To: Design
From: Engineering manager
Subject: Kick-off, wall-mountable dust collector

Owners of small woodworking shops ask us for a collector that serves one machine at a time. They have little floor, so it must roll between machines or hang on the wall. The product is a blower with a hose and a collection bag.

**Volume and cost:** 4,000 a year. Works cost at most 150 dollars, packed.

**Needs**
- Fits the 4 inch dust port system: inlet 101.6 mm outside.
- Free air flow of 900 m³/h, inlet and outlet bare, which is how buyers compare collectors.
- Runs from a 115 V, 60 Hz, 15 A household outlet.
- Holds at least 50 litres. Allow 8 kg for a full bag.
- Passes long planer shavings. The owner must be able to reach a jammed fan with hand tools, leaving the motor in place.
- Without hose and bag it stands within 500 x 500 mm and 450 mm high.
- On the wall, with the bag full of air, it keeps within a bay 600 mm wide, 600 mm deep and 1.2 m high. The hose is not counted.
- At most 25 kg empty, so that one person can lift it.
- The wall mounting holds four times the loaded weight. Customers fix into a timber backing board with 3/8 inch lag screws.
- No hand can reach the running fan with the hose or the bag off (ISO 13857).

**Surroundings:** dry indoor workshops, wood dust, knocks from timber and trolleys.

**Shop and suppliers:** we have machining, sheet and tube work, presses, welding, powder coating and assembly. Regular suppliers cover iron and aluminium castings, plastic mouldings, rubber, sewn goods, springs, turned and cold-formed parts, motors, electrical goods and fasteners.

Please bring a layout, the main sizes, and a list of what must be tested on the first sample.

# The design

**What the brief asks of the structure**

Three loads size the steel. Empty, I expect about 20 kg, or 200 N; a sharp lift by the handle makes that 300 N. With 8 kg in the bag the unit weighs about 280 N, so the wall mounting must hold 1,120 N. The fan shaft carries the motor's torque: 746 W at 3,450 rpm (361 rad/s) is 2.1 N m.

**Chips through the fan, into a blown-up bag**

The bag could sit on the suction side, so that only clean air reaches the fan. It would then need a rigid, airtight drum. Even at the full 500 mm diameter, 50 litres takes 255 mm of height. With a 100 mm fan housing and a 200 mm motor on top it would stand about 550 mm, over the 450 mm limit. I blow the chips through the fan into a soft bag instead. The fan must then pass shavings, so it has six flat radial blades and an open front.

**One fan on the motor shaft**

A two-pole motor turns a 230 mm fan directly, with a tip speed of 41.5 m/s. At 900 m³/h the fan moves 0.3 kg/s of air, and radial blades ask at most 0.3 x 41.5² = 517 W of the 746 W. A 280 mm fan could ask 767 W. A four-pole motor at half the speed needs a 460 mm fan for the same tip speed. With the 72 mm that this scroll adds to the fan's diameter, the housing alone would be 532 mm across.

The motor takes about 9 A. A 12 A breaker in the switch box protects the cord, and a paddle switch is easy to find by hand.

**A scroll pressed in two halves**

The gap between fan and wall grows from 24.5 mm beside the tongue to 53.5 mm at the top. The duct then blends into a round 112 mm neck.

A cast aluminium housing would need machined faces. A strip rolled between two flat sides has two long corner seams. Two drawn shells of 1.5 mm DC01 steel need one butt weld round the middle. With the cost target and 4,000 a year, I choose the shells. Their edge radius is 4.5 mm, three thicknesses, and their flat sides are pierced after drawing.

Thin sheet can't carry a motor on its own. A 3 mm S355 backing plate inside the rear shell ties the four motor bolts to the two handle studs. A slotted bracket with a rubber buffer, bolted to a lug on the crossbar, takes the motor's overhung weight.

**Reaching a jam from the front**

The front opening is 240 mm, so the fan passes with 5 mm a side. A dished cover closes it with ten ST4.2 screws. A 2 mm ring behind the shell gives them 3.5 mm of steel to thread into. One M8 bolt holds the fan on its keyed shaft. The motor bolts go in from inside the housing, and their heads clear the blade tabs by 3.2 mm.

**The base is also the wall mounting**

Hung upright, the unit with its bag is about 1 m wide, and the bay is 600 mm. So it hangs by its underside: the four casters rest against the wall and the bag hangs straight down.

A keyhole plate between the rails drops over two posts on the wall plate. The 22 mm round ends pass the 16 mm washers with 3 mm a side. The weight then keeps the posts in the narrow ends, and lock nuts clamp the plate. At 1,120 N each 12 mm post takes 560 N at a lever of 51.5 mm, which is 170 MPa in bending. The wall plate's three 11 mm holes suit the lag screws.

**A tube frame that guards the switch**

Two U-shaped rails of 19 x 1.8 mm S235 tube carry the casters. Two hoops slide over plugs in the rail ends, with one screw a leg. The low hoop passes under the outlet. The high hoop stands just outside the switch paddle, and a bolt ties the housing to it. Steel sleeves are welded through the tube at each M8 bolt, so the nuts can't flatten it.

The handle is the same tube. At 300 N and 84 mm from its flange it sees 25 N m, or 66 MPa.

**Air joints, bag and guards**

The motor face and the outlet flange seal on 3 mm EPDM sponge, squeezed to 2 mm against steel limiters. The bag is polyester needle felt, 370 mm across, in four sewn pieces. Its cylindrical body alone holds 46 litres, and shoulder and end bring it to about 55.

Four bars in the inlet's mouth leave a 30 mm mesh. They are 5 mm wide: 4 mm bars would leave the four openings beside the middle one 30.3 mm long, and these leave 29.3 mm. From their outer face to the blades is 121 mm, where ISO 13857 asks 120 mm for square openings up to 30 mm.

With the bag off, an open outlet would leave the blades 131 mm from its mouth, and an instruction to unplug first won't stop a hand. So the outlet has bars too, 4 mm wide and three each way, with openings of at most 26 mm. Two each way would have to be 12.5 mm wide to keep within 30 mm. A second grid could hold long shavings, so it sits right in the mouth, where they can be pulled out once the bag is off.

**How the pieces are made**

- Tube is bent to one 45 mm radius, then drilled.
- Most plates are laser cut, which needs no dies. The fan blades (24,000 a year) and the eared flanges (8,000) are blanked.
- Wall posts are cold headed, and hub and spacer are turned.
- The hub's bore is reamed and its keyway broached after the fan is welded, because welding can close the bore.
- Gaskets and flat bag panels are die cut. The bag's shoulder and end are shaped over blocks.
- The switch box is moulded in flame-retardant ABS, and the grip is pressed in rubber.
- All welding comes before the powder coat. Threads, earth points and the hub's bore are masked.

Motor, switch, breaker, cord, casters, buffer, hose, clamps and fasteners are bought.

**Order of assembly**

1. Weld and coat the base, housing, fan, cover, outlet, handle and wall bracket. Balance the fan.
2. Bolt the housing to the crossbar.
3. Wire the switch box on the motor. Bolt motor and gasket on from inside the housing, and fit the earth lead.
4. Set the bracket under the motor.
5. Fit the hoops and the bolt that ties the housing to the high one.
6. Fit the fan, then cover, outlet, handle and casters.
7. Clamp on bag and hose, and hang the unit on its bracket.

**Check against the brief**

- **Dust port:** met, 101.6 mm.
- **Air flow:** missed by my estimate, 870 m³/h ±15% with bare spigots where 900 is asked, and to be tested. The outlet's bars and the fifth millimetre of the inlet's will lower it, and hose and bag further. The fan must grow, and with it the housing and front opening; its size has to be worked out with bars at both ends. Flow follows tip speed, so the estimate's low end, 740 m³/h, would call for 230 x 900 / 740 = 280 mm, which could overload the motor; the two must be sized together.
- **Supply:** met with the 230 mm fan by the motor's rating, about 9 A of the outlet's 15 A.
- **Bag:** met, about 55 litres for the 50 asked.
- **Shavings:** to be tested, at both guards above all. The outlet's openings are 4 mm smaller than the inlet's, so a piece that passes the first grid can lodge in the second. If they clog, the mesh must grow, and above 30 mm, up to 40 mm, the bars must stand 200 mm from the blades.
- **Access to the fan:** met with the 230 mm fan, which passes the 240 mm front opening with the motor in place.
- **Standing size:** met with the 230 mm fan, about 402 x 415 mm and 389 mm high, with the casters swung outward; 500 x 500 and 450 mm are allowed. The cord is not counted, here or on the wall.
- **Wall bay:** met with the 230 mm fan, at most 492 mm wide, 509 mm deep and 1.0 m high in a bay of 600 x 600 mm and 1.2 m.
- **Mass:** met with the 230 mm fan by calculation, 20.6 kg of at most 25.
- **Wall load:** to be tested. I expect the mounting to hold, but keyhole plate, crossbar, front rail and housing seat may take a small permanent set. Before release their stresses at 1,120 N have to be worked out, and the wall plate's, with the pull that the overhung weight puts on the posts. What yields must be made thicker.
- **Guarding:** met with the 230 mm fan. The inlet's openings are at most 30 mm, 121 mm from the blades; the outlet's are at most 26 mm, 131 mm from them. For both, 120 mm is asked. The inlet has only 1.5 mm to spare and its mesh none, so the drawings must tolerance both to the safe side. The instructions also say to unplug before hose or bag comes off.
- **Cost:** not costed. Pressed shells, laser-cut plates, one tube size and bought units serve it, but pieces, assembly and packing must be priced against the 150 dollars before release.
- **Volume:** 4,000 a year decided which pieces get dies.
- **Surroundings:** paint and zinc suit dry rooms; dust and knocks are not shown. The switch box has no seal against the motor yet, the dust protection of motor and switch has to be specified, and a trolley's knock on the frame worked out.

One more risk is vibration. The fan turns at 57.5 Hz, and I estimate a housing mode at 58 to 64 Hz when the unit stands on the floor. The larger fan and housing will shift that mode, so it has to be estimated again and kept clear of the fan's speed. The fan is to be balanced to G6.3, and the first sample needs a run-up test.

I haven't yet put the larger fan into the model that follows. It holds up the release, because it sets the size of the shells' press tools. Supply, access to the fan, standing size, wall bay, mass and the 120 mm between blades and bars must be checked again with the larger fan.

design.py (build123d, millimetres) builds the pieces and their assembly, and ends with product, the parts list, where each made piece names the folder of its shop programs. Its other words: bodies: what moves as one, the first standing still; joins: how the copies of a body hold; joints: a tree, each at 0 in the pose drawn; holds_by: the pair that keeps a setting, or hand, or load; rolls: how it runs on the floor; cables: drawn only; order: each copy with the way it comes from, and how far; show: about six seconds of the product at work; along: threaded on before the wire is fixed; carries: the load of its use; yearly: how many are made in a year; spec: the ratings, loads, sizes and flows of such a product. Part 1 of 2:

FILE: design.py
"""Wall-mountable dust collector, 1 HP: a radial fan in a steel scroll on a tube frame, with hose and filter bag."""
from functools import cache
from math import radians, sqrt, tan

from build123d import *


# The fan's axis runs along y at x = 0; the housing's front face is y = 0.
AXIS_Z = 210
SHEET, PLATE, HEAVY_PLATE = 1.5, 3, 4  # gauges
CORNER_R, CHAMFER = 2, 0.5
PLAY = 0.4  # across each fit of cut, drawn or welded pieces
GASKET_T, GASKET_GAP, LIMITER_D = 3, 2, 15  # sponge rubber, squeezed by a third down to steel limiters on the bolts
M4_CLEAR, M6_CLEAR, M8_CLEAR = 4.5, 6.6, 9
HEX = {4: (7, 0, 3.2), 6: (10, 4, 5.2), 8: (13, 5.3, 6.8), 10: (14, 0, 3), 16: (22, 0, 5)}  # thread: across flats, head, nut
WASHER_T, SPRING_T, M4_WASHER_T, STUD_FOOT = 1.6, 2, 0.5, 1
UP, DOWN = (Align.CENTER, Align.CENTER, Align.MIN), (Align.CENTER, Align.CENTER, Align.MAX)

# Frame
TUBE_D, BEND_R = 19, 45
FRAME_X, FRAME_L, FRAME_W = -14, 328, 282
FRAME_Y = (FRAME_W - TUBE_D) / 2
RAIL_Z, JOINT_Z, LOW_HOOP_Z, HIGH_HOOP_Z = 60, 142, 222, 316
JOINT_SCREW_UP = 15
TUBE_WALL, PLUG_D, PLUG_L, PLUG_WELD_D, JOINT_CLEAR = 1.8, 15, 60, 6, 4.8
CRUSH_D, CRUSH_L = 12, 23  # welded through the tube at each M8 bolt, so that the nut can't flatten it
STAY_X, STAY_Z = FRAME_X + FRAME_L / 2, 206  # the bolt that ties the housing to the high hoop
DECK_Z = 58  # top of crossbar and keyhole plate
DECK_L = round(FRAME_W - 2 * sqrt((TUBE_D / 2) ** 2 - (RAIL_Z - DECK_Z) ** 2), 1)
CROSSBAR_W, CROSSBAR_T, FOOT_BOLT_Y = 40, 6, (25, 75)
KEY_PLATE_X, KEY_PLATE_W, KEYHOLE_D, KEYHOLE_RUN = 87, 46, 22, 16
KEY_PLATE_T, KEYHOLE_SLOT = 5, 9.5
CASTER_SPAN, WHEEL_D, CASTER_W, CASTER_TRAIL, CASTER_H = 210, 44, 38, 7, RAIL_Z - TUBE_D / 2
CASTER_STEM, CASTER_COLLAR, CASTER_WEB = 40, 3.5, 14

# Wall bracket
WALL_PLATE_L, WALL_PLATE_W, WALL_PLATE_R, WALL_HOLE_SPAN, WALL_HOLE_D = 220, 45, 10, 188, 11
POST_X, POST_SPAN, POST_D, POST_THREAD, POST_H = 97, 143, 12, 18, DECK_Z - KEY_PLATE_T - HEAVY_PLATE
POST_COLLAR_D, POST_COLLAR_H, POST_PILOT_D, POST_PILOT_L, POST_EDGE, POST_POINT = 16, 4, M8_CLEAR - PLAY, 3, 0.4, 0.6

# Housing
HOUSING_W = 100
EDGE_R = 3 * SHEET  # a drawn shell needs so large a radius
SCROLL_START, SCROLL_RADII = (-4, 170), (165, 158, 144)  # three quarter turns, clockwise from the top
TONGUE_R, DUCT_H = 15, 118
DUCT_X = SCROLL_START[0] + SCROLL_RADII[0] - sum(SCROLL_RADII[1:]) - TONGUE_R
NECK_D, BLEND_L, NECK_L = 112, 20, 20
NECK_UP, NECK_END = SCROLL_START[1] - NECK_D / 2, DUCT_X - BLEND_L - NECK_L
OPENING_D, SEAT_R, SCREW_RING_D, SCREW_RING_T, BACKING_TOP_D, HUB_HOLE_D = 240, 40, 272, 2, 80, 42

# Cover and inlet
COVER_D, DISH_D, DISH_H, PAD_D, PAD_H, DISH_R, DISH_SLOPE = 275, 222, 4, 113, 6, 3, 45
COVER_PCD, COVER_SCREWS, COVER_TURN = 262, 10, -2
INLET_D = 101.6  # 4 inch dust port
COVER_PILOT, EYE_D, INLET_L, GUARD_MESH, GUARD_BAR = 3.5, 97, 100, 30, 5

# Outlet
FLANGE_FLATS, FLANGE_D, FLANGE_PCD, FLANGE_BORE = 130, 162, 138, NECK_D + PLAY
OUTLET_D, OUTLET_L = 118, 38  # takes a 5 inch clamp
OUTLET_MESH, OUTLET_BAR = 26, 4
OUTLET_X = NECK_END - GASKET_GAP - PLATE

# Motor
MOTOR_Y = HOUSING_W + GASKET_GAP
MOTOR_D, MOTOR_CORE_D, FIN_D, FIN_T, FINS = 140, 120, 136, 2.5, 40
COWL_FROM, COWL_TAPER, MOTOR_L, COWL_END_D = 125, 160, 197, 126
MOTOR_PCD, MOTOR_SPIGOT_D, MOTOR_SPIGOT_H, MOTOR_FLANGE_T, FLANGE_TAP = 115, 95, 3, 18, 16  # IEC 60072 flange FT115, 4 x M8
SHAFT_D, SHAFT_PLAY, SHAFT_L, SHAFT_TAP, SHOULDER_D, ROTOR_L = 19, 0.02, 40, 19, 25, 140
KEY_W, KEY_L, KEY_SUNK, KEYWAY_TO = 6, 32, 3.5, 12.3  # DIN 6885

# Fan
FAN_D, FAN_T, BLADES, BLADE_H, BLADE_ROOT_H, BLADE_EYE_R = 230, 2, 6, 68, 22, 55
TAB_R, TAB_L, TAB_H, BLADE_CORNER = 75, 30, 3, 1
HUB_D, HUB_L, HUB_SEAT_D, HUB_SEAT_L = 40, 44, 34 - PLAY, 20
SPACER_D, SPACER_T, SPACER_PILOT_D, SPACER_PILOT_L = 32, 4, 18.8, 1
DISC_Y, HUB_NOSE = MOTOR_Y - HUB_SEAT_L, HUB_L - HUB_SEAT_L

# Motor support
SUPPORT_Y, SUPPORT_BOLT_Z, ANGLE_W, ANGLE_FOOT, ANGLE_R = 190, 90, 30, 36, 10
LUG_H, BRACKET_H, BRACKET_SLOT = 47, 52, 10
BUFFER_D, BUFFER_H, BUFFER_OUT, BUFFER_STUD, BUFFER_SQUEEZE = 25, 20, 21, 12, 0.3
BRACKET_Z = AXIS_Z - FIN_D / 2 - BUFFER_H + BUFFER_SQUEEZE

# Handle
HANDLE_Z, HANDLE_L, HANDLE_FLANGE_D, GRIP_D, GRIP_L = 334, 140, 90, 24, 104
GRIP_BORE, GRIP_END, STUD_SPAN, STUD_L, STUD_HOLE_D = 18, 3, 60, 16, 10

# Switch box and cord
BOX_X, BOX_Y, BOX_H, BOX_W, BOX_DEPTH, BOX_R, BOX_EDGE_R = 70, 171, 92, 64, 40, 9, 3.5
PADDLE_W, PADDLE_L, PADDLE_PIVOT, PADDLE_THROW = 15, 21, 8, 20
BOX_WALL, BOX_DRAFT, BOX_RIM, BOX_SCREWS, PAD_TAP = 2.5, 1, (98, 90), (64, 77), 10
SWITCH_WINDOW, SWITCH_DEPTH, SWITCH_TABS, SWITCH_TAB_L = (34, 20), 18, 20, 8
PORT_OUT, GLAND_SIDE, GLAND_HOLE, BREAKER_SIDE, BREAKER_HOLE = 17, -12, 16.5, 17, 10.5
BREAKER_DEPTH, BREAKER_TABS = 28, 10
TERMINALS, EARTH, TERMINAL_H, LUG_T = [(-15, 30), (15, 30)], (18, -28), 12, 0.8  # y and z on the motor's pad
BOND_X, BOND_Y, BOND_Z, BOND_STUD_L = 60, 140, 125, 8  # the earth lead from the motor to the housing
BOND_HOLE = (BOND_X, BOND_Y - MOTOR_Y, -BOX_RIM[0] / 2)
CORD_D, HANK_AT, HANK_R, HANK_QUARTERS = 8, (-262, 255), 48, 14
MAINS_PLUG_W, MAINS_PLUG_L = 26, 52
MAINS_PLUG_AT = (HANK_AT[0] - 65, HANK_AT[1] + 80, MAINS_PLUG_W / 2)

# Bag
BAG_D, BAG_L, BAG_END_R, BAG_NECK_L, BAG_GAP = 370, 430, 50, 43, 8
BAG_FUNNEL_D, BAG_FUNNEL_L, BAG_CONE_L, BAG_SHOULDER_R, BAG_SHOULDER_L = 167, 40, 85, 22, 102
BAG_FUNNEL_OFF, BAG_OFF = (-2, -7), (-14, -49)  # the soft bag sags off its neck's axis, in z and y; its shoulder is shaped so
CLOTH, SEAM, BAND_W, BAND_T = 1, 10, 12, 0.7
CLAMP_BITE = 0.15  # the clamps squeeze neck and hose so far on each face
BAG_NECK_D = OUTLET_D - 2 * CLAMP_BITE

HOSE_WALL, RIB_H, RIB_PITCH, HOSE_Y = 0.6, 1.6, 10, -22
HOSE_R = INLET_D / 2 + HOSE_WALL + RIB_H
HOSE_PATH = [(0, HOSE_Y, AXIS_Z), (0, -262, AXIS_Z), (-92, -375, 162), (-437, -413, HOSE_R), (-445, -134, HOSE_R), (-608, -40, HOSE_R), (-632, -40, 97)]
HOSE_BENDS = [200, 150, 100, 220, 65]
CLAMP_WIRE, CLAMP_Y = 2.4, HOSE_Y - 4.5 * RIB_PITCH


def ring(outside, bore):
    """A flat ring, to add to a sketch."""
    with BuildSketch() as s:
        Circle(outside / 2)
        Circle(bore / 2, mode=Mode.SUBTRACT)
    return s.sketch


def sleeve(outside, bore, length):
    """A plain tube or washer that stands on z = 0."""
    with BuildPart() as p:
        extrude(ring(outside, bore), length)
    return p.part


def bolt_circle(pcd, count=4, start=45):
    return [polar(pcd / 2, start + k * 360 / count) for k in range(count)]


# ---- Frame

def tube_u(span, rise):
    """A U of frame tube in the XZ plane, with its ends on z = 0."""
    with BuildPart() as p:
        with BuildLine(Plane.XZ):
            FilletPolyline((-span / 2, 0), (-span / 2, rise), (span / 2, rise), (span / 2, 0), radius=BEND_R)
        with BuildSketch(Plane((-span / 2, 0, 0))):
            add(ring(TUBE_D, TUBE_D - 2 * TUBE_WALL))
        sweep()
    return p.part


def make_rail():
    with BuildPart() as p:
        add(tube_u(FRAME_L, RAIL_Z - JOINT_Z))
        with Locations((0, 0, RAIL_Z - JOINT_Z)), GridLocations(CASTER_SPAN, 0, 2, 1):
            Hole((CRUSH_D + PLAY) / 2)
        with BuildSketch(Plane.XZ), Locations((0, -PLUG_L / 4)), GridLocations(FRAME_L, 0, 2, 1):
            Circle(PLUG_WELD_D / 2)  # the plugs are welded through these, so that the hoops seat flush
        extrude(amount=-TUBE_D, mode=Mode.SUBTRACT)
    return p.part


def hoop(top):
    """A hoop that reaches that height; its screw holes face -y."""
    with BuildPart() as p:
        add(tube_u(FRAME_W, top - JOINT_Z))
        with BuildSketch(Plane.XZ), Locations((0, JOINT_SCREW_UP)), GridLocations(FRAME_W, 0, 2, 1):
            Circle(JOINT_CLEAR / 2)
        extrude(amount=TUBE_D, mode=Mode.SUBTRACT)
    return p.part


def make_low_hoop():
    return hoop(LOW_HOOP_Z)


def make_high_hoop():
    with BuildPart() as p:
        add(hoop(HIGH_HOOP_Z))
        with Locations((-FRAME_W / 2, 0, STAY_Z - JOINT_Z)):
            Cylinder((CRUSH_D + PLAY) / 2, 2 * TUBE_D, rotation=(0, 90, 0), mode=Mode.SUBTRACT)
    return p.part


def make_joint_plug():
    with BuildPart() as p:
        Cylinder(PLUG_D / 2, PLUG_L)
        with Locations((0, 0, JOINT_SCREW_UP)):
            Cylinder(4 / 2, 2 * PLUG_D, rotation=(0, 90, 0), mode=Mode.SUBTRACT)  # M4
    return p.part


def make_crush_tube():
    return sleeve(CRUSH_D, M8_CLEAR, CRUSH_L)


def make_crossbar():
    with BuildPart() as p:
        with BuildSketch():
            RectangleRounded(CROSSBAR_W, DECK_L, CORNER_R)
            with Locations([(0, y - FRAME_Y) for y in FOOT_BOLT_Y]):
                Circle(M8_CLEAR / 2, mode=Mode.SUBTRACT)
        extrude(amount=CROSSBAR_T)
    return p.part


def make_keyhole_plate():
    """On the wall +x is up, so the unit's weight keeps the posts in the narrow ends."""
    with BuildPart() as p:
        with BuildSketch():
            with Locations((KEY_PLATE_X - POST_X, 0)):
                RectangleRounded(KEY_PLATE_W, DECK_L, CORNER_R)
            with GridLocations(0, POST_SPAN, 1, 2):
                with Locations((-KEYHOLE_RUN / 2, 0)):
                    SlotCenterToCenter(KEYHOLE_RUN, KEYHOLE_SLOT, mode=Mode.SUBTRACT)
                with Locations((-KEYHOLE_RUN, 0)):
                    Circle(KEYHOLE_D / 2, mode=Mode.SUBTRACT)
        extrude(amount=KEY_PLATE_T)
    return p.part


def angle(height):
    """A bent angle: the foot lies on z = 0 along +y, the leg stands against y = 0."""
    with BuildPart() as p:
        with BuildSketch(Plane.YZ) as s:
            Polygon((0, 0), (ANGLE_FOOT, 0), (ANGLE_FOOT, PLATE), (PLATE, PLATE), (PLATE, height), (0, height), align=None)
            fillet(s.vertices().sort_by_distance((PLATE, PLATE))[0], PLATE)
            fillet(s.vertices().sort_by_distance((0, 0))[0], 2 * PLATE)
        extrude(amount=ANGLE_W / 2, both=True)
        fillet(p.edges().filter_by(Axis.Y).group_by(Axis.Z)[-1] + p.edges().filter_by(Axis.Z).group_by(Axis.Y)[-1], ANGLE_R)
    return p.part


def make_motor_lug():
    with BuildPart() as p:
        add(angle(LUG_H))
        with BuildSketch(Plane.XZ), Locations((0, SUPPORT_BOLT_Z - DECK_Z)):
            Circle(M6_CLEAR / 2)
        extrude(amount=-PLATE, mode=Mode.SUBTRACT)
    return p.part


def make_motor_bracket():
    """It is slid up until the buffer carries the motor, and clamped to the lug through its slot."""
    with BuildPart() as p:
        add(angle(BRACKET_H))
        with BuildSketch(Plane.XZ), Locations((0, BRACKET_Z - SUPPORT_BOLT_Z)):
            SlotCenterToCenter(BRACKET_SLOT, M6_CLEAR, rotation=90)
        extrude(amount=-PLATE, mode=Mode.SUBTRACT)
        with Locations((0, BUFFER_OUT)):
            Hole(M6_CLEAR / 2)
    return p.part


# ---- Wall bracket

def make_wall_plate():
    with BuildPart() as p:
        with BuildSketch():
            RectangleRounded(WALL_PLATE_W, WALL_PLATE_L, WALL_PLATE_R)
            with GridLocations(0, WALL_HOLE_SPAN / 2, 1, 3):
                Circle(WALL_HOLE_D / 2, mode=Mode.SUBTRACT)
            with GridLocations(0, POST_SPAN, 1, 2):
                Circle(M8_CLEAR / 2, mode=Mode.SUBTRACT)
        extrude(amount=HEAVY_PLATE)
    return p.part


def make_wall_post():
    """The nut clamps the keyhole plate on the collar, which bridges the slot."""
    with BuildPart() as p:
        Cylinder(POST_D / 2, POST_H, align=UP)
        with Locations((0, 0, POST_H)):
            Cylinder(POST_COLLAR_D / 2, POST_COLLAR_H, align=DOWN)
        fillet(p.edges().filter_by(GeomType.CIRCLE), POST_EDGE)
        Cylinder(POST_PILOT_D / 2, POST_PILOT_L, align=DOWN)
        Cylinder(8 / 2, POST_H + POST_THREAD, align=UP)  # M8
        chamfer(p.edges().sort_by(Axis.Z)[-1], POST_POINT)
    return p.part


# ---- Housing

@cache
def scroll(inset, neck_l=NECK_L):
    """The scroll with its duct and round neck, solid, less inset all round. The fan's axis is z, +z the front."""
    top = SCROLL_START[1] - inset
    with BuildPart() as p:
        with BuildSketch() as s:
            with BuildLine():
                wall = Line((DUCT_X, top), (SCROLL_START[0], top))
                for r in SCROLL_RADII:
                    wall = JernArc(wall @ 1, wall % 1, r - inset, -90)
                wall = Line(wall @ 1, ((wall @ 1).X, SCROLL_START[1] - DUCT_H - TONGUE_R))
                wall = JernArc(wall @ 1, wall % 1, TONGUE_R + inset, 90)
                Line(wall @ 1, (DUCT_X, top))
            make_face()
            split(bisect_by=Plane((0, DECK_Z - AXIS_Z + inset, 0), z_dir=(0, 1, 0)))  # flat seat for the crossbar
            fillet(s.vertices().group_by(Axis.Y)[0], SEAT_R - inset)
        extrude(amount=HOUSING_W / 2 - inset, both=True)
        fillet([e for e in p.edges().filter_by(Plane.XY) if e.center().X > DUCT_X + 1], EDGE_R - inset)
        mouth = p.faces().sort_by(Axis.X)[0].outer_wire()
        neck_plane = Plane.YZ.offset(DUCT_X - BLEND_L).shift_origin((DUCT_X - BLEND_L, NECK_UP, 0))
        neck = Wire([Edge.make_circle(NECK_D / 2 - inset, neck_plane, a + start, a + end)  # an arc for each side and corner of the duct
                     for a in range(0, 360, 90) for start, end in ((-40, 40), (40, 50))])
        add(Solid.make_loft([mouth, neck], ruled=True))
        extrude(Face(neck), neck_l, dir=(-1, 0, 0))
    return p.part


COVER_HOLES = bolt_circle(COVER_PCD, COVER_SCREWS, COVER_TURN)
FRONT_HOLES = [(OPENING_D, [(0, 0)]), (COVER_PILOT, COVER_HOLES), (M8_CLEAR, [(STAY_X, STAY_Z - AXIS_Z)])]
STUDS = [FRAME_X - STUD_SPAN / 2, FRAME_X + STUD_SPAN / 2]
REAR_HOLES = [(MOTOR_SPIGOT_D + PLAY, [(0, 0)]), (M8_CLEAR, bolt_circle(MOTOR_PCD)), (STUD_HOLE_D, [(x, HANDLE_Z - AXIS_Z) for x in STUDS])]


def shell(keep, holes):
    """One half of the housing, with the holes of its flat side and one for a foot bolt."""
    with BuildPart() as p:
        add(scroll(0))
        add(scroll(SHEET), mode=Mode.SUBTRACT)
        split(bisect_by=Plane.XY, keep=keep)
        for d, places in holes:
            with Locations(places):
                Hole(d / 2)
        with Locations([(0, DECK_Z - AXIS_Z, HOUSING_W / 2 - y) for y in FOOT_BOLT_Y]):
            Cylinder(M8_CLEAR / 2, 4 * SHEET, rotation=(90, 0, 0), mode=Mode.SUBTRACT)
    return p.part


def make_front_shell():
    return shell(Keep.TOP, FRONT_HOLES)


def make_rear_shell():
    return shell(Keep.BOTTOM, REAR_HOLES)


def make_backing_plate():
    """It lies inside the rear shell, and leads the motor's weight to the handle's studs."""
    with BuildPart() as p:
        with BuildSketch():
            Circle(MOTOR_D / 2)
            with Locations((FRAME_X, HANDLE_Z - AXIS_Z)):
                Circle(BACKING_TOP_D / 2)
            make_hull()
            Circle(HUB_HOLE_D / 2, mode=Mode.SUBTRACT)
            with Locations(bolt_circle(MOTOR_PCD)):
                Circle(M8_CLEAR / 2, mode=Mode.SUBTRACT)
        extrude(amount=PLATE)
    return p.part


def make_screw_ring():
    """It lies inside the front shell; the two give the cover's screws 3.5 of steel, the most that they can thread."""
    with BuildPart() as p:
        extrude(ring(SCREW_RING_D, OPENING_D), SCREW_RING_T)
        with Locations(COVER_HOLES):
            Hole(COVER_PILOT / 2)
    return p.part


def dish(rim_d=COVER_D):
    """The cover as drawn, before it is pierced: a flat rim, the dish, and a raised pad for the spigot."""
    run = 1 / tan(radians(DISH_SLOPE))
    with BuildPart() as p:
        with BuildSketch(Plane.XZ):
            with BuildLine():
                FilletPolyline((0, PAD_H), (PAD_D / 2 - run * (PAD_H - DISH_H), PAD_H), (PAD_D / 2, DISH_H),
                               (DISH_D / 2 - run * DISH_H, DISH_H), (DISH_D / 2, 0), (rim_d / 2, 0), radius=DISH_R)
                offset(amount=SHEET, side=Side.LEFT)
            make_face()
        revolve()
    return p.part


def make_cover():
    """Its flat rim lies on the housing without a gasket."""
    with BuildPart() as p:
        add(dish())
        Hole(EYE_D / 2)
        with Locations(COVER_HOLES):
            Hole(M4_CLEAR / 2)
    return p.part


def make_inlet_spigot():
    return sleeve(INLET_D, INLET_D - 2 * SHEET, INLET_L)


def make_inlet_guard():
    with BuildPart() as p:
        with BuildSketch() as s:
            with PolarLocations((GUARD_MESH + GUARD_BAR) / 2, 4):
                Rectangle(GUARD_BAR, INLET_D)
            Circle((INLET_D - 2 * SHEET - PLAY) / 2, mode=Mode.INTERSECT)
            fillet([v for v in s.vertices() if Vector(v).length < GUARD_MESH], CORNER_R)
        extrude(amount=HEAVY_PLATE)
    return p.part


def make_outlet_spigot():
    return sleeve(OUTLET_D, OUTLET_D - 2 * SHEET, OUTLET_L)


def make_outlet_guard():
    """Three bars each way; the outer openings run out to the spigot's wall."""
    with BuildPart() as p:
        with BuildSketch():
            Circle((OUTLET_D - 2 * SHEET - PLAY) / 2)
            with GridLocations(OUTLET_MESH + OUTLET_BAR, OUTLET_MESH + OUTLET_BAR, 4, 4):
                RectangleRounded(OUTLET_MESH, OUTLET_MESH, CORNER_R, mode=Mode.SUBTRACT)
        extrude(amount=HEAVY_PLATE)
    return p.part


def make_flange(thickness=PLATE, hole_d=M8_CLEAR):
    with BuildPart() as p:
        with BuildSketch() as s:
            Circle(FLANGE_D / 2)
            Rectangle(FLANGE_FLATS, FLANGE_FLATS, mode=Mode.INTERSECT)
            fillet(s.vertices(), PLATE)
            Circle(FLANGE_BORE / 2, mode=Mode.SUBTRACT)
            with Locations(bolt_circle(FLANGE_PCD)):
                Circle(hole_d / 2, mode=Mode.SUBTRACT)
        extrude(amount=thickness)
    return p.part


def make_outlet_gasket():
    return make_flange(GASKET_T, LIMITER_D)


def make_motor_gasket():
    with BuildPart() as p:
        extrude(ring(MOTOR_D, MOTOR_SPIGOT_D), GASKET_T)
        with Locations(bolt_circle(MOTOR_PCD)):
            Hole(LIMITER_D / 2)
    return p.part

# ---- Handle

def make_handle_flange():
    with BuildPart() as p:
        Cylinder(HANDLE_FLANGE_D / 2, HEAVY_PLATE, align=UP)
        with GridLocations(STUD_SPAN, 0, 2, 1):
            Hole(M8_CLEAR / 2)
    return p.part


def make_handle_tube():
    return sleeve(TUBE_D, TUBE_D - 2 * TUBE_WALL, HANDLE_L)


def make_grip():
    with BuildPart() as p:
        Cylinder(GRIP_D / 2, GRIP_L, align=UP)
        fillet(p.edges().sort_by(Axis.Z)[-1], GRIP_END)
        Cylinder(GRIP_BORE / 2, GRIP_L - GRIP_END, align=UP, mode=Mode.SUBTRACT)
    return p.part


# ---- Fan: z = 0 is the disc's front face, +z points to the inlet; it is balanced once welded and coated

def make_fan_disc():
    with BuildPart() as p:
        with BuildSketch():
            add(ring(FAN_D, HUB_SEAT_D + PLAY))
            with PolarLocations(TAB_R, BLADES):
                Rectangle(TAB_L + 2 * BLADE_CORNER + PLAY, FAN_T + PLAY, mode=Mode.SUBTRACT)
        extrude(amount=-FAN_T)
    return p.part


BLADE = [(HUB_D / 2, 0), (TAB_R - TAB_L / 2, 0), (TAB_R - TAB_L / 2, -TAB_H), (TAB_R + TAB_L / 2, -TAB_H), (TAB_R + TAB_L / 2, 0),
         (FAN_D / 2, 0), (FAN_D / 2, BLADE_H), (BLADE_EYE_R, BLADE_H), (HUB_D / 2, BLADE_ROOT_H)]


def make_fan_blade():
    """A flat radial blade; its tab in the disc spaces it and backs up the weld."""
    with BuildPart() as p:
        with BuildSketch() as s:
            Polygon(*BLADE, align=None)
            fillet(s.vertices(), BLADE_CORNER)
        extrude(amount=FAN_T / 2, both=True)
    return p.part

def make_fan_hub():
    with BuildPart() as p:
        Cylinder(HUB_D / 2, HUB_NOSE, align=UP)
        Cylinder(HUB_SEAT_D / 2, HUB_SEAT_L, align=DOWN)
        Hole(SHAFT_D / 2)  # H7, reamed once the fan is welded
        ends = p.edges().group_by(Axis.Z)
        chamfer(ends[0] + ends[-1], CHAMFER)
        with Locations((KEYWAY_TO / 2, 0)):
            Box(KEYWAY_TO, KEY_W, 2 * HUB_L, mode=Mode.SUBTRACT)  # DIN 6885 keyway
    return p.part


def make_fan_spacer():
    """The hub stands proud of the shaft's end, so the bolt clamps it through this to the shoulder."""
    with BuildPart() as p:
        Cylinder(SPACER_D / 2, SPACER_T, align=UP)
        chamfer(p.edges().sort_by(Axis.Z)[0], CHAMFER)
        Cylinder(SPACER_PILOT_D / 2, SPACER_PILOT_L, align=DOWN)
        Hole(M8_CLEAR / 2)
    return p.part


# ---- Switch box: it stands on z = 0, and +x is its underside

PORTS = [(GLAND_SIDE, GLAND_HOLE), (BREAKER_SIDE, BREAKER_HOLE)]


def box_body(inset):
    """The box's drafted block with two rounded edges, less inset all round."""
    with BuildPart() as p:
        with BuildSketch():
            Rectangle(BOX_H - 2 * inset, BOX_W - 2 * inset)
        extrude(amount=BOX_DEPTH - inset, taper=BOX_DRAFT)
        fillet(p.edges().group_by(Axis.Z)[-1].filter_by(Axis.Y), BOX_R - inset)
        fillet([e for e in p.edges() if e.center().Z > 1 and abs(e.center().Y) > 1], BOX_EDGE_R - inset)
    return p.part


def make_switch_box():
    with BuildPart() as p:
        with BuildSketch():
            RectangleRounded(*BOX_RIM, BOX_R)
        extrude(amount=BOX_WALL, taper=BOX_DRAFT)
        add(box_body(0))
        fillet(p.faces().filter_by(Plane.XY).sort_by(Axis.Z)[1].inner_wires()[0].edges(), BOX_WALL / 2)
        add(box_body(BOX_WALL), mode=Mode.SUBTRACT)
        Box(*SWITCH_WINDOW, 3 * BOX_DEPTH, mode=Mode.SUBTRACT)
        with GridLocations(*BOX_SCREWS, 2, 2):
            Hole(M4_CLEAR / 2)
        with BuildSketch(Plane.YZ):
            for side, d in PORTS:
                with Locations((side, PORT_OUT)):
                    Circle(d / 2)
        extrude(amount=BOX_H, mode=Mode.SUBTRACT)
    return p.part


# ---- Bag: z runs from the neck to the closed end; shoulder and end are sewn with a lap inside the next panel

def make_bag_neck():
    return sleeve(BAG_NECK_D + 2 * CLOTH, BAG_NECK_D, BAG_NECK_L)


def make_bag_body():
    return sleeve(BAG_D, BAG_D - 2 * CLOTH, BAG_L)  # closed by a flatlock seam along it


def shoulder_form(inset, past=0):
    """The blown-up shoulder, solid, less inset; past lengthens both ends."""
    big = BAG_D - 2 * CLOTH
    with BuildPart() as p:
        for off, z, d in (((0, 0), -SEAM - past, BAG_NECK_D), ((0, 0), 0, BAG_NECK_D), (BAG_FUNNEL_OFF, BAG_FUNNEL_L, BAG_FUNNEL_D),
                          (BAG_OFF, BAG_CONE_L, big), (BAG_OFF, BAG_SHOULDER_L + SEAM + past, big)):
            with BuildSketch(Plane((*off, z + 0.6 * inset))):
                Circle(d / 2 - inset)
        loft(ruled=True)
        fillet(p.edges().filter_by_position(Axis.Z, BAG_CONE_L - 1, BAG_CONE_L + 1), BAG_SHOULDER_R - inset)
    return p.part


def make_bag_shoulder():
    with BuildPart() as p:
        add(shoulder_form(0))
        add(shoulder_form(CLOTH, past=1), mode=Mode.SUBTRACT)
    return p.part


def make_bag_end():
    with BuildPart() as p:
        with Locations((0, 0, -SEAM)):
            Cylinder(BAG_D / 2 - CLOTH, SEAM + BAG_END_R, align=UP)
        fillet(p.edges().sort_by(Axis.Z)[-1], BAG_END_R)
        offset(amount=-CLOTH, openings=p.faces().sort_by(Axis.Z)[0])
    return p.part


# ---- Bought units

def make_motor():
    """The motor's fixed part: its flange face is y = 0, and the terminal pad faces +x."""
    r, core_r = MOTOR_D / 2, MOTOR_CORE_D / 2
    with BuildPart() as p:
        with BuildSketch():
            Polygon((0, 0), (r, 0), (r, MOTOR_FLANGE_T), (core_r, MOTOR_FLANGE_T), (core_r, ROTOR_L), (r - 1, ROTOR_L), (r - 1, COWL_FROM),
                    (r, COWL_FROM), (r, COWL_TAPER), (COWL_END_D / 2, MOTOR_L), (0, MOTOR_L), align=None)
        revolve(axis=Axis.Y)
        with BuildSketch(Plane.XZ), PolarLocations(FIN_D / 2, FINS):
            Rectangle(FIN_D - MOTOR_CORE_D, FIN_T, align=(Align.MAX, Align.CENTER))
        extrude(amount=-ROTOR_L)
        with Locations((0, COWL_FROM + 10, r + 1)):  # the cowl's tab and screw
            Box(21, 20, 4, align=DOWN)
            add(make_pan_screw(3, 2))
        with Locations((0, SUPPORT_Y + BUFFER_OUT - MOTOR_Y, -FIN_D / 2)):  # seat for the buffer
            Box(26, 26, 12, align=UP)
        with BuildSketch(Plane.XZ.offset(-MOTOR_L)):  # air grille
            with Locations([g for g in GridLocations(11, 11, 9, 9).local_locations if g.position.length < 50]):
                Rectangle(8, 8)
        extrude(amount=4, mode=Mode.SUBTRACT)
        pad = Plane.YZ.offset(BOX_X).shift_origin((BOX_X, BOX_Y - MOTOR_Y, 0))
        with BuildSketch(pad):
            RectangleRounded(*BOX_RIM[::-1], BOX_R)
        extrude(amount=-36)
        with Locations(pad):
            with GridLocations(*BOX_SCREWS[::-1], 2, 2):
                Hole(4 / 2, PAD_TAP)
            with Locations(EARTH):
                Hole(4 / 2, PAD_TAP)
            with Locations(TERMINALS):
                Box(16, 14, 5, align=UP)
                Cylinder(2, TERMINAL_H, align=UP)
        with Locations(BOND_HOLE):
            Cylinder(4 / 2, PAD_TAP, align=UP, mode=Mode.SUBTRACT)
        with Locations(Plane.XZ):
            Cylinder(MOTOR_SPIGOT_D / 2, MOTOR_SPIGOT_H, align=UP)
            Cylinder(MOTOR_SPIGOT_D / 2 - 5, 8, mode=Mode.SUBTRACT)
            Hole(SHOULDER_D / 2 + 0.05, ROTOR_L + 0.1)
            with Locations(bolt_circle(MOTOR_PCD)):
                Hole(8 / 2, FLANGE_TAP)
    return p.part


def make_motor_shaft():
    """The motor's turning part: z = 0 is the shoulder, level with the flange's face."""
    with BuildPart() as p:
        Cylinder(SHOULDER_D / 2, ROTOR_L, align=DOWN)
        Cylinder((SHAFT_D - SHAFT_PLAY) / 2, SHAFT_L, align=UP)
        with Locations((0, 0, SHAFT_L)):
            Hole(8 / 2, SHAFT_TAP)
        add(make_key(), mode=Mode.SUBTRACT)
    return p.part


def make_key():
    """The key, where it lies in the shaft."""
    with BuildPart() as p:
        with BuildSketch(Plane.YZ.offset(SHAFT_D / 2 - KEY_SUNK)), Locations((0, SHAFT_L / 2)):
            SlotOverall(KEY_L, KEY_W, rotation=90)
        extrude(amount=KEY_W)
    return p.part


def make_switch():
    """Snap-in paddle switch; the panel's face is z = 0."""
    with BuildPart() as p:
        Box(40, 24, 2, align=UP)
        with BuildSketch(Plane.XZ), Locations((0, 2)):
            Trapezoid(36, 12, 58, align=(Align.CENTER, Align.MIN))
        extrude(amount=10, both=True)
        with Locations((0, 0, PADDLE_PIVOT - 6)):
            Box(19, PADDLE_W + 0.4, 20, align=UP, mode=Mode.SUBTRACT)
        Box(SWITCH_WINDOW[0] - 0.2, SWITCH_WINDOW[1] - 0.2, SWITCH_DEPTH, align=DOWN)
        with BuildSketch(Plane.XZ), Locations((0, -BOX_WALL)):  # barbs behind the panel
            Trapezoid(SWITCH_WINDOW[0] + 1, 6, 80, rotation=180, align=(Align.CENTER, Align.MIN))
        extrude(amount=4, both=True)
        with Locations((0, 0, -SWITCH_DEPTH)), GridLocations(SWITCH_TABS, 0, 2, 1):
            Box(0.8, 6.3, SWITCH_TAB_L, align=DOWN)
    return p.part


def make_switch_paddle():
    with BuildPart() as p:
        with BuildSketch(Plane.XZ) as s:
            Polygon((-5, 0), (5, 0), (5, 11), (3.5, 13), (2.5, PADDLE_L), (-2.5, PADDLE_L), (-3.5, 13), (-5, 11), align=None)
            fillet(s.vertices().group_by(Axis.Y)[-1], 2)
            Circle(5.8)
        extrude(amount=PADDLE_W / 2, both=True)
    return p.part


def make_breaker():
    """Push-to-reset breaker; the panel's inner face is z = 0."""
    with BuildPart() as p:
        Box(11, 19, BREAKER_DEPTH, align=DOWN)
        Cylinder(10 / 2, 9, align=UP)
        Cylinder(3.2, 14, align=UP)  # the button, which springs out when it trips
        with Locations((0, 0, -BREAKER_DEPTH)), GridLocations(0, BREAKER_TABS, 1, 2):
            Box(6.3, 0.8, SWITCH_TAB_L, align=DOWN)
    return p.part


def make_mains_plug():
    """NEMA 5-15 plug; the cord enters at the origin, along +x."""
    with BuildPart() as p:
        for x, side in ((0, 11), (22, 14), (34, MAINS_PLUG_W), (MAINS_PLUG_L, MAINS_PLUG_W)):
            with BuildSketch(Plane.YZ.offset(x)):
                RectangleRounded(side, side, 5)
        loft(ruled=True)
        with Locations(Plane.YZ.offset(MAINS_PLUG_L)):
            with Locations((0, 4)), GridLocations(12.7, 0, 2, 1):
                Box(1.5, 6.35, 16, align=UP)
            with Locations((0, 4 - 11.9)):
                Cylinder(2.4, 21, align=UP)
    return p.part


def make_gland():
    with BuildPart() as p:
        add(hexagon(19, 3.5))
        Cylinder(16 / 2, 8, align=DOWN)
        Cylinder(7.6, 5.5, align=UP)
        with Locations((0, 0, 5.5)):
            Cylinder(10.6, 19.5, align=UP)
        fillet(p.edges().sort_by(Axis.Z)[-1], 3)
        Hole(CORD_D / 2)
    return p.part


def make_earth_lug():
    with BuildPart() as p:
        add(sleeve(8, 4.3, LUG_T))
        with Locations((0, 6, 0)):
            Box(4, 6, LUG_T, align=UP)
        with Locations((0, 10, 0)):
            Box(4, 7, 4, align=UP)
    return p.part


def make_buffer():
    with BuildPart() as p:
        Cone(BUFFER_D / 2, BUFFER_D / 2 - 2, BUFFER_H, align=UP)
        Cylinder(6 / 2, BUFFER_STUD, align=DOWN)
    return p.part


def make_caster_stem():
    """z = 0 is the face that bears under the crush tube."""
    with BuildPart() as p:
        with Locations((0, 0, -CASTER_COLLAR)):
            add(hexagon(13, CASTER_COLLAR))
        Cylinder(8 / 2, CASTER_STEM, align=UP)
        Cylinder(3.5, 22, align=DOWN)
    return p.part


def make_caster_hood():
    """z = 0 is the floor, and the stem's axis is z."""
    top = CASTER_H - CASTER_COLLAR
    with BuildPart() as p:
        axle = Plane.XZ.shift_origin((CASTER_TRAIL, 0, WHEEL_D / 2))
        with BuildSketch(axle):
            add(ring(WHEEL_D + 4.5, WHEEL_D + 1.5))
            split(bisect_by=Plane((0, -3, 0), z_dir=(0, 1, 0)))
        extrude(amount=CASTER_W / 2 - 3, both=True)
        with BuildSketch(axle), Locations((0, 2)):
            Circle(WHEEL_D / 2)
        extrude(amount=CASTER_WEB / 2, both=True)
        with Locations((0, 0, top)):
            Cylinder(CASTER_WEB / 2, 20, align=DOWN)
            Hole(3.6, 19)
        with Locations(axle):
            Hole(3.1)
    return p.part


def make_caster_wheels():
    with BuildPart() as p:
        Cylinder(WHEEL_D / 2, CASTER_W)
        fillet(p.edges().filter_by(GeomType.CIRCLE), 1.5)
        Cylinder(WHEEL_D, CASTER_WEB + 0.6, mode=Mode.SUBTRACT)
        Cylinder(3, CASTER_W)
    return p.part


def make_hose():
    with BuildLine() as run:
        FilletPolyline(*[Vector(q) - HOSE_PATH[0] for q in HOSE_PATH], radius=HOSE_BENDS)
    path, root = run.wire(), HOSE_R - RIB_H

    def girth(along, r):
        way = path % (along / path.length)
        return Wire.make_circle(r, Plane(path @ (along / path.length), way.cross(Vector(0, 0, 1)), way))

    # The wire helix is drawn as rings
    ribs = [girth((k + f) * RIB_PITCH, r) for k in range(int(path.length / RIB_PITCH)) for f, r in ((0.2, root), (0.5, HOSE_R), (0.8, root))]
    with BuildPart() as p:
        add(Solid.make_loft([girth(0, root), *ribs, girth(path.length, root)], ruled=True))
        sweep(Face(girth(0, INLET_D / 2 - CLAMP_BITE)), path, mode=Mode.SUBTRACT)
    return p.part


def make_hose_clamp():
    """Two wire loops that lie between the hose's ribs, drawn tight by a long screw."""
    r = HOSE_R - RIB_H + CLAMP_WIRE / 2 - CLAMP_BITE
    with BuildPart() as p:
        with Locations((0, 0, -RIB_PITCH / 2), (0, 0, RIB_PITCH / 2)):
            Torus(r, CLAMP_WIRE / 2)
        with Locations((-6, r + 5.5), (6, r + 5.5)):
            Box(3, 10, RIB_PITCH + 4)
        with Locations(Plane.YZ.shift_origin((0, r + 6, 0)).offset(-36)):
            Cylinder(2.5, 46, align=UP)
            add(hexagon(8, 4), rotation=(180, 0, 0))
    return p.part


def make_bag_clamp():
    bore = BAG_NECK_D + 2 * (CLOTH - CLAMP_BITE)
    with BuildPart() as p:
        add(sleeve(bore + 2 * BAND_T, bore, BAND_W))
        with Locations((-bore / 2 - 5.2, 0, BAND_W / 2)):
            Box(10, 18, BAND_W)
            Cylinder(3.5, 30, rotation=(90, 0, 0))
    return p.part


# ---- Standard fasteners

def hexagon(flats, height):
    with BuildPart() as p:
        Cylinder(flats / sqrt(3) + 0.01, height, align=UP)
        chamfer(p.edges().filter_by(GeomType.CIRCLE), flats / 16)
        with BuildSketch():
            RegularPolygon(flats / 2, 6, major_radius=False)
        extrude(amount=height, mode=Mode.INTERSECT)
    return p.part


def make_bolt(d, length):
    with BuildPart() as p:
        add(hexagon(*HEX[d][:2]))
        Cylinder(d / 2, length, align=DOWN)
    return p.part


def make_nut(d):
    with BuildPart() as p:
        add(hexagon(HEX[d][0], HEX[d][2]))
        Hole(d / 2)
    return p.part


def make_lock_nut():
    with BuildPart() as p:
        add([make_nut(8), sleeve(12, 8, 9.2)])
    return p.part


def make_cap_nut():
    with BuildPart() as p:
        Cylinder(6.15, 16, align=UP)
        fillet(p.edges().sort_by(Axis.Z)[-1], 6)
        add(hexagon(13, 6.4))
        Cylinder(8 / 2, 9.6, align=UP, mode=Mode.SUBTRACT)
    return p.part


def make_pan_screw(d, length):
    with BuildPart() as p:
        Cylinder(0.95 * d, 0.8 * d, align=UP)
        fillet(p.edges().sort_by(Axis.Z)[-1], 0.4 * d)
        with Locations(Pos(0, 0, 0.8 * d), Pos(0, 0, 0.8 * d) * Rot(0, 0, 90)):
            Box(d, 0.2 * d, 0.8 * d, mode=Mode.SUBTRACT)
        Cylinder(d / 2, length, align=DOWN)
    return p.part


def make_weld_stud(d, length):
    with BuildPart() as p:
        Cylinder(d / 2, length, align=UP)
        Cylinder((d + 1) / 2, STUD_FOOT, align=UP)
    return p.part


# ---- Places: each turn points a piece's z that way

TO_FRONT, TO_BACK, TO_LEFT, TO_RIGHT, TO_FLOOR = Rot(90, 0, 0), Rot(-90, 0, 0), Rot(0, -90, 0), Rot(0, 90, 0), Rot(180, 0, 0)
RAILS = [FRAME_Y - FRAME_W / 2, FRAME_Y + FRAME_W / 2]
LEGS = [(FRAME_X + side * FRAME_L / 2, y) for y in RAILS for side in (1, -1)]
CASTERS = [(FRAME_X + side * CASTER_SPAN / 2, y) for y in RAILS for side in (1, -1)]
POSTS = [FRAME_Y - POST_SPAN / 2, FRAME_Y + POST_SPAN / 2]
CRUSH_TOP = CASTER_H + CRUSH_L
INLET_Y = -PAD_H - SHEET - INLET_L
BAG_X = OUTLET_X - BAG_GAP - BAG_NECK_L
BOX, PAD_UNDER = Pos(BOX_X, BOX_Y, AXIS_Z) * TO_RIGHT, AXIS_Z - BOX_RIM[0] / 2
GLAND, BREAKER = (BOX * Pos(BOX_H / 2 - PORT_OUT * tan(radians(BOX_DRAFT)), side, PORT_OUT) * Rot(0, 90 - BOX_DRAFT, 0) * Rot(0, 0, 90) for side, _ in PORTS)


def on_axis(y):
    return Pos(0, y, AXIS_Z) * TO_FRONT


def on_outlet(x):
    return Pos(x, HOUSING_W / 2, AXIS_Z + NECK_UP) * TO_LEFT


def on_pad(y, z, out):
    return [BOX_X + out, BOX_Y + y, AXIS_Z + z]


if __name__ == "__main__":
    rail, joint_plug, post, flange, blade = make_rail(), make_joint_plug(), make_wall_post(), make_flange(), make_fan_blade()
    stem, hood, wheels, stud = make_caster_stem(), make_caster_hood(), make_caster_wheels(), make_weld_stud(8, STUD_L)
    bolt, nut, small_nut, cap_nut, lock_nut = make_bolt(8, 20), make_nut(8), make_nut(6), make_cap_nut(), make_lock_nut()
    washer, spring_washer, small_spring_washer = sleeve(16, 8.4, WASHER_T), sleeve(14.8, 8.2, SPRING_T), sleeve(11.8, 6.2, WASHER_T)
    crush_tube, limiter, wave_washer = make_crush_tube(), sleeve(LIMITER_D, 8.4, GASKET_GAP), sleeve(9, 4.3, M4_WASHER_T)
    cover_screw, short_screw, box_screw = make_pan_screw(4.2, 13), make_pan_screw(4, 8), make_pan_screw(4, 10)
    fan, shaft = on_axis(DISC_Y), on_axis(MOTOR_Y) * Rot(0, 0, 90)
    backing = [on_axis(HOUSING_W - SHEET - PLATE) * Pos(q) for q in bolt_circle(MOTOR_PCD)]
    box_rim = [BOX * at * Pos(0, 0, BOX_WALL) for at in GridLocations(*BOX_SCREWS, 2, 2)]
    earths = [Pos(*on_pad(*EARTH, 0)) * TO_RIGHT * Rot(0, 0, 90), Pos(BOND_X, BOND_Y, PAD_UNDER) * TO_FLOOR,
              Pos(BOND_X, HOUSING_W + STUD_FOOT, BOND_Z) * TO_BACK * Rot(0, 0, 180)]
    bag = on_outlet(BAG_X - BAG_SHOULDER_L) * Pos(BAG_OFF)
    support, under_buffer = Pos(0, SUPPORT_Y - PLATE, SUPPORT_BOLT_Z) * TO_FRONT, Pos(0, SUPPORT_Y + BUFFER_OUT, BRACKET_Z - PLATE) * TO_FLOOR
    assembly = Compound(children=[
        *[Pos(FRAME_X, y, JOINT_Z) * rail for y in RAILS],  # Rail
        *[Pos(x, y, JOINT_Z) * joint_plug for x, y in LEGS],  # Joint plug
        Pos(LEGS[0][0], FRAME_Y, JOINT_Z) * Rot(0, 0, 90) * make_high_hoop(),  # High hoop-1
        Pos(LEGS[1][0], FRAME_Y, JOINT_Z) * Rot(0, 0, 90) * make_low_hoop(),  # Low hoop-1
        *[Pos(x + TUBE_D / 2, y, JOINT_Z + JOINT_SCREW_UP) * TO_RIGHT * short_screw for x, y in LEGS],  # Joint screw
        *[Pos(x, y, CASTER_H) * crush_tube for x, y in CASTERS],  # Crush tube
        Pos(STAY_X, 0, STAY_Z) * TO_FRONT * crush_tube,  # Crush tube-5

        Pos(0, FRAME_Y, DECK_Z - CROSSBAR_T) * make_crossbar(),  # Crossbar-1
        Pos(POST_X, FRAME_Y, DECK_Z - KEY_PLATE_T) * make_keyhole_plate(),  # Keyhole plate-1
        Pos(0, SUPPORT_Y, DECK_Z) * Rot(0, 0, 180) * make_motor_lug(),  # Motor lug-1
        Pos(0, SUPPORT_Y, BRACKET_Z) * Rot(0, 180, 0) * make_motor_bracket(),  # Motor bracket-1
        Pos(0, SUPPORT_Y + BUFFER_OUT, BRACKET_Z) * make_buffer(),  # Buffer-1
        under_buffer * small_spring_washer,  # Lock washer M6-1
        under_buffer * Pos(0, 0, WASHER_T) * small_nut,  # Nut M6-1
        Pos(0, SUPPORT_Y + PLATE, SUPPORT_BOLT_Z) * TO_BACK * make_bolt(6, 20),  # Bracket bolt-1
        support * sleeve(12, 6.4, WASHER_T),  # Washer M6-1
        support * Pos(0, 0, WASHER_T) * small_spring_washer,  # Lock washer M6-2
        support * Pos(0, 0, 2 * WASHER_T) * small_nut,  # Nut M6-2
        *[Pos(x, y, CASTER_H) * stem for x, y in CASTERS],  # Caster stem
        *[Pos(x, y, 0) * hood for x, y in CASTERS],  # Caster hood
        *[Pos(x + CASTER_TRAIL, y, WHEEL_D / 2) * TO_FRONT * wheels for x, y in CASTERS],  # Caster wheels
        *[Pos(x, y, CRUSH_TOP) * spring_washer for x, y in CASTERS],  # Caster washer
        *[Pos(x, y, CRUSH_TOP + SPRING_T) * nut for x, y in CASTERS],  # Caster nut
        *[Pos(x, y, CRUSH_TOP + SPRING_T + HEX[8][2]) * cap_nut for x, y in CASTERS],  # Caster cap nut
        Pos(POST_X, FRAME_Y, 0) * make_wall_plate(),  # Wall plate-1

        *[Pos(POST_X, y, HEAVY_PLATE) * post for y in POSTS],  # Wall post
        *[Pos(POST_X, y, DECK_Z) * washer for y in POSTS],  # Post washer
        *[Pos(POST_X, y, DECK_Z + WASHER_T) * lock_nut for y in POSTS],  # Post nut
        on_axis(HOUSING_W / 2) * make_front_shell(),  # Front shell-1
        on_axis(HOUSING_W / 2) * make_rear_shell(),  # Rear shell-1
        on_axis(SHEET + SCREW_RING_T) * make_screw_ring(),  # Screw ring-1
        on_axis(HOUSING_W - SHEET) * make_backing_plate(),  # Backing plate-1
        *[Pos(0, y, DECK_Z + SHEET) * bolt for y in FOOT_BOLT_Y],  # Foot bolt
        *[Pos(0, y, DECK_Z - CROSSBAR_T) * TO_FLOOR * washer for y in FOOT_BOLT_Y],  # Foot washer
        *[Pos(0, y, DECK_Z - CROSSBAR_T - WASHER_T) * TO_FLOOR * lock_nut for y in FOOT_BOLT_Y],  # Foot nut
        Pos(STAY_X, SHEET, STAY_Z) * TO_BACK * Rot(0, 0, 90) * make_bolt(8, 35),  # Stay bolt-1
        Pos(STAY_X, -CRUSH_L, STAY_Z) * TO_FRONT * lock_nut,  # Stay nut-1
        on_axis(0) * make_cover(),  # Cover-1
        on_axis(-PAD_H - SHEET) * make_inlet_spigot(),  # Inlet spigot-1
        on_axis(INLET_Y + HEAVY_PLATE) * make_inlet_guard(),  # Inlet guard-1
        *[on_axis(-SHEET) * Pos(q) * cover_screw for q in COVER_HOLES],  # Cover screw
        *[on_outlet(x + PLATE) * flange for x in (NECK_END, OUTLET_X)],  # Flange
        on_outlet(NECK_END + (GASKET_T - GASKET_GAP) / 2) * make_outlet_gasket(),  # Outlet gasket-1
        *[on_outlet(NECK_END) * Pos(q) * limiter for q in bolt_circle(FLANGE_PCD)],  # Outlet limiter
        on_outlet(OUTLET_X) * make_outlet_spigot(),  # Outlet spigot-1
        on_outlet(OUTLET_X - OUTLET_L + HEAVY_PLATE) * make_outlet_guard(),  # Outlet guard-1
        *[on_outlet(OUTLET_X) * Pos(q) * bolt for q in bolt_circle(FLANGE_PCD)],  # Outlet bolt
        *[on_outlet(NECK_END + PLATE) * Pos(q) * TO_FLOOR * lock_nut for q in bolt_circle(FLANGE_PCD)],  # Outlet nut
        Pos(FRAME_X, HOUSING_W, HANDLE_Z) * TO_BACK * make_handle_flange(),  # Handle flange-1
        Pos(FRAME_X, HOUSING_W + HEAVY_PLATE, HANDLE_Z) * TO_BACK * make_handle_tube(),  # Handle tube-1
        Pos(FRAME_X, HOUSING_W + HEAVY_PLATE + HANDLE_L + GRIP_END - GRIP_L, HANDLE_Z) * TO_BACK * make_grip(),  # Grip-1
        *[Pos(x, HOUSING_W - SHEET, HANDLE_Z) * TO_BACK * stud for x in STUDS],  # Weld stud
        *[Pos(x, HOUSING_W + HEAVY_PLATE, HANDLE_Z) * TO_BACK * spring_washer for x in STUDS],  # Stud washer
        *[Pos(x, HOUSING_W + HEAVY_PLATE + SPRING_T, HANDLE_Z) * TO_BACK * cap_nut for x in STUDS],  # Stud cap nut
        on_axis(MOTOR_Y + (GASKET_T - GASKET_GAP) / 2) * make_motor_gasket(),  # Motor gasket-1
        *[on_axis(MOTOR_Y) * Pos(q) * limiter for q in bolt_circle(MOTOR_PCD)],  # Motor limiter
        Pos(0, MOTOR_Y, AXIS_Z) * make_motor(),  # Motor-1
        shaft * make_motor_shaft(),  # Motor shaft-1
        shaft * make_key(),  # Key-1
        *[at * spring_washer for at in backing],  # Motor lock washer
        *[at * Pos(0, 0, SPRING_T) * bolt for at in backing],  # Motor bolt
        fan * Rot(0, 0, 90) * make_fan_hub(),  # Fan hub-1
        fan * make_fan_disc(),  # Fan disc-1
        *[fan * Rot(0, 0, k * 360 / BLADES) * Rot(90, 0, 0) * blade for k in range(BLADES)],  # Fan blade
        fan * Pos(0, 0, HUB_NOSE) * make_fan_spacer(),  # Fan spacer-1
        fan * Pos(0, 0, HUB_NOSE + SPACER_T) * spring_washer,  # Fan washer-1
        fan * Pos(0, 0, HUB_NOSE + SPACER_T + SPRING_T) * bolt,  # Fan bolt-1
        BOX * make_switch_box(),  # Switch box-1
        *[at * wave_washer for at in box_rim],  # Box washer
        *[at * Pos(0, 0, M4_WASHER_T) * box_screw for at in box_rim],  # Box screw
        BOX * Pos(0, 0, BOX_DEPTH) * make_switch(),  # Switch-1
        BOX * Pos(0, 0, BOX_DEPTH + PADDLE_PIVOT) * Rot(0, -PADDLE_THROW / 2, 0) * make_switch_paddle(),  # Switch paddle-1
        GLAND * make_gland(),  # Gland-1
        GLAND * Pos(0, 0, -BOX_WALL - HEX[16][2]) * make_nut(16),  # Gland nut-1
        BREAKER * Pos(0, 0, -BOX_WALL) * make_breaker(),  # Breaker-1
        BREAKER * make_nut(10),  # Breaker nut-1
        Pos(BOND_X, HOUSING_W, BOND_Z) * TO_BACK * make_weld_stud(4, BOND_STUD_L),  # Earth stud-1
        *[at * make_earth_lug() for at in earths],  # Earth lug
        *[at * Pos(0, 0, LUG_T) * sleeve(8, 4.3, M4_WASHER_T) for at in earths],  # Earth washer
        *[at * Pos(0, 0, LUG_T + M4_WASHER_T) * short_screw for at in earths[:2]],  # Earth screw
        earths[2] * Pos(0, 0, LUG_T + M4_WASHER_T) * make_nut(4),  # Earth nut-1
        Pos(*MAINS_PLUG_AT) * Rot(0, 0, 180) * make_mains_plug(),  # Mains plug-1
        on_outlet(OUTLET_X - BAG_GAP) * make_bag_neck(),  # Bag neck-1
        on_outlet(BAG_X) * make_bag_shoulder(),  # Bag shoulder-1
        bag * make_bag_body(),  # Bag body-1
        bag * Pos(0, 0, BAG_L) * make_bag_end(),  # Bag end-1
        on_outlet(OUTLET_X - BAG_GAP - 1) * make_bag_clamp(),  # Bag clamp-1
        Pos(*HOSE_PATH[0]) * make_hose(),  # Hose-1
        on_axis(CLAMP_Y) * make_hose_clamp(),  # Hose clamp-1
    ])


# ---- The product

def copies(name, count):
    return [f"{name}-{k + 1}" for k in range(count)]


def put(way, travel, *names):
    return {"put": list(names), "from": way, "travel": travel}


def made(material, finish, *names):
    return {name: {"folder": name.lower().replace(" ", "_"), "material": material, "finish": finish} for name in names}


def bought(what, *names, **more):
    return {name: {"bought": what, **more} for name in names}


def thread(male, d, pitch, start, end):
    return {"male": male, "d": d, "pitch": pitch, "from": start, "to": end}


def core(colour, *through):
    return {"d": 2.5, "finish": colour + " plastic", "through": [["frame", at, way] for at, way in through]}


RIGHT, LEFT, BACK, FRONT, ABOVE, BELOW = [1, 0, 0], [-1, 0, 0], [0, 1, 0], [0, -1, 0], [0, 0, 1], [0, 0, -1]
LIGHT, DARK = "light grey paint", "grey paint"
MOTOR = "induction motor 115 V 60 Hz 746 W 9 A 3450 rpm, B14 flange FT115, shaft 19 x 40 tapped M8, with capacitor and thermal cut-out"
SWITCH = "snap-in paddle switch 125 V 20 A 1.5 HP"
CASTER = "twin-wheel swivel castor 44 mm, stem M8 x 40"
EACH_CASTER = range(1, len(CASTERS) + 1)
CORD_END = list((GLAND * Pos(0, 0, -10)).position)
SWITCH_TAB_OUT = BOX_DEPTH - SWITCH_DEPTH - SWITCH_TAB_L / 2
BREAKER_IN, BREAKER_OUT = (list((BREAKER * Pos(0, side * BREAKER_TABS / 2, -BOX_WALL - BREAKER_DEPTH - SWITCH_TAB_L / 2)).position) for side in (-1, 1))
HANK = [["frame", list((Pos(HANK_AT) * Rot(0, 0, 90 * k) * Pos(HANK_R + k * (CORD_D + 2) / 4, 0, CORD_D * (0.5 if k else 1.5))).position),
         list(Rot(0, 0, 90 * k).y_axis.direction)] for k in range(HANK_QUARTERS)]

product = {
    "name": "Wall-mountable dust collector",
    "yearly": 4000,
    "pieces": {
        **made("mild steel S235", DARK, "Rail", "High hoop", "Low hoop", "Crossbar", "Motor lug", "Motor bracket",
               "Wall plate", "Handle flange", "Handle tube", "Fan hub", "Fan disc", "Fan blade"),
        **made("structural steel S355", DARK, "Keyhole plate", "Crush tube"),
        "Joint plug": {"folder": "joint_plug", "material": "mild steel S235", "finish": DARK,
                       "threads": [thread(False, 4, 0.7, [PLUG_D / 2, 0, JOINT_SCREW_UP], [-PLUG_D / 2, 0, JOINT_SCREW_UP])]},
        "Wall post": {"folder": "wall_post", "material": "cold-heading steel C10C", "finish": DARK,
                      "threads": [thread(True, 8, 1.25, [0, 0, POST_H + 2], [0, 0, POST_H + POST_THREAD])]},
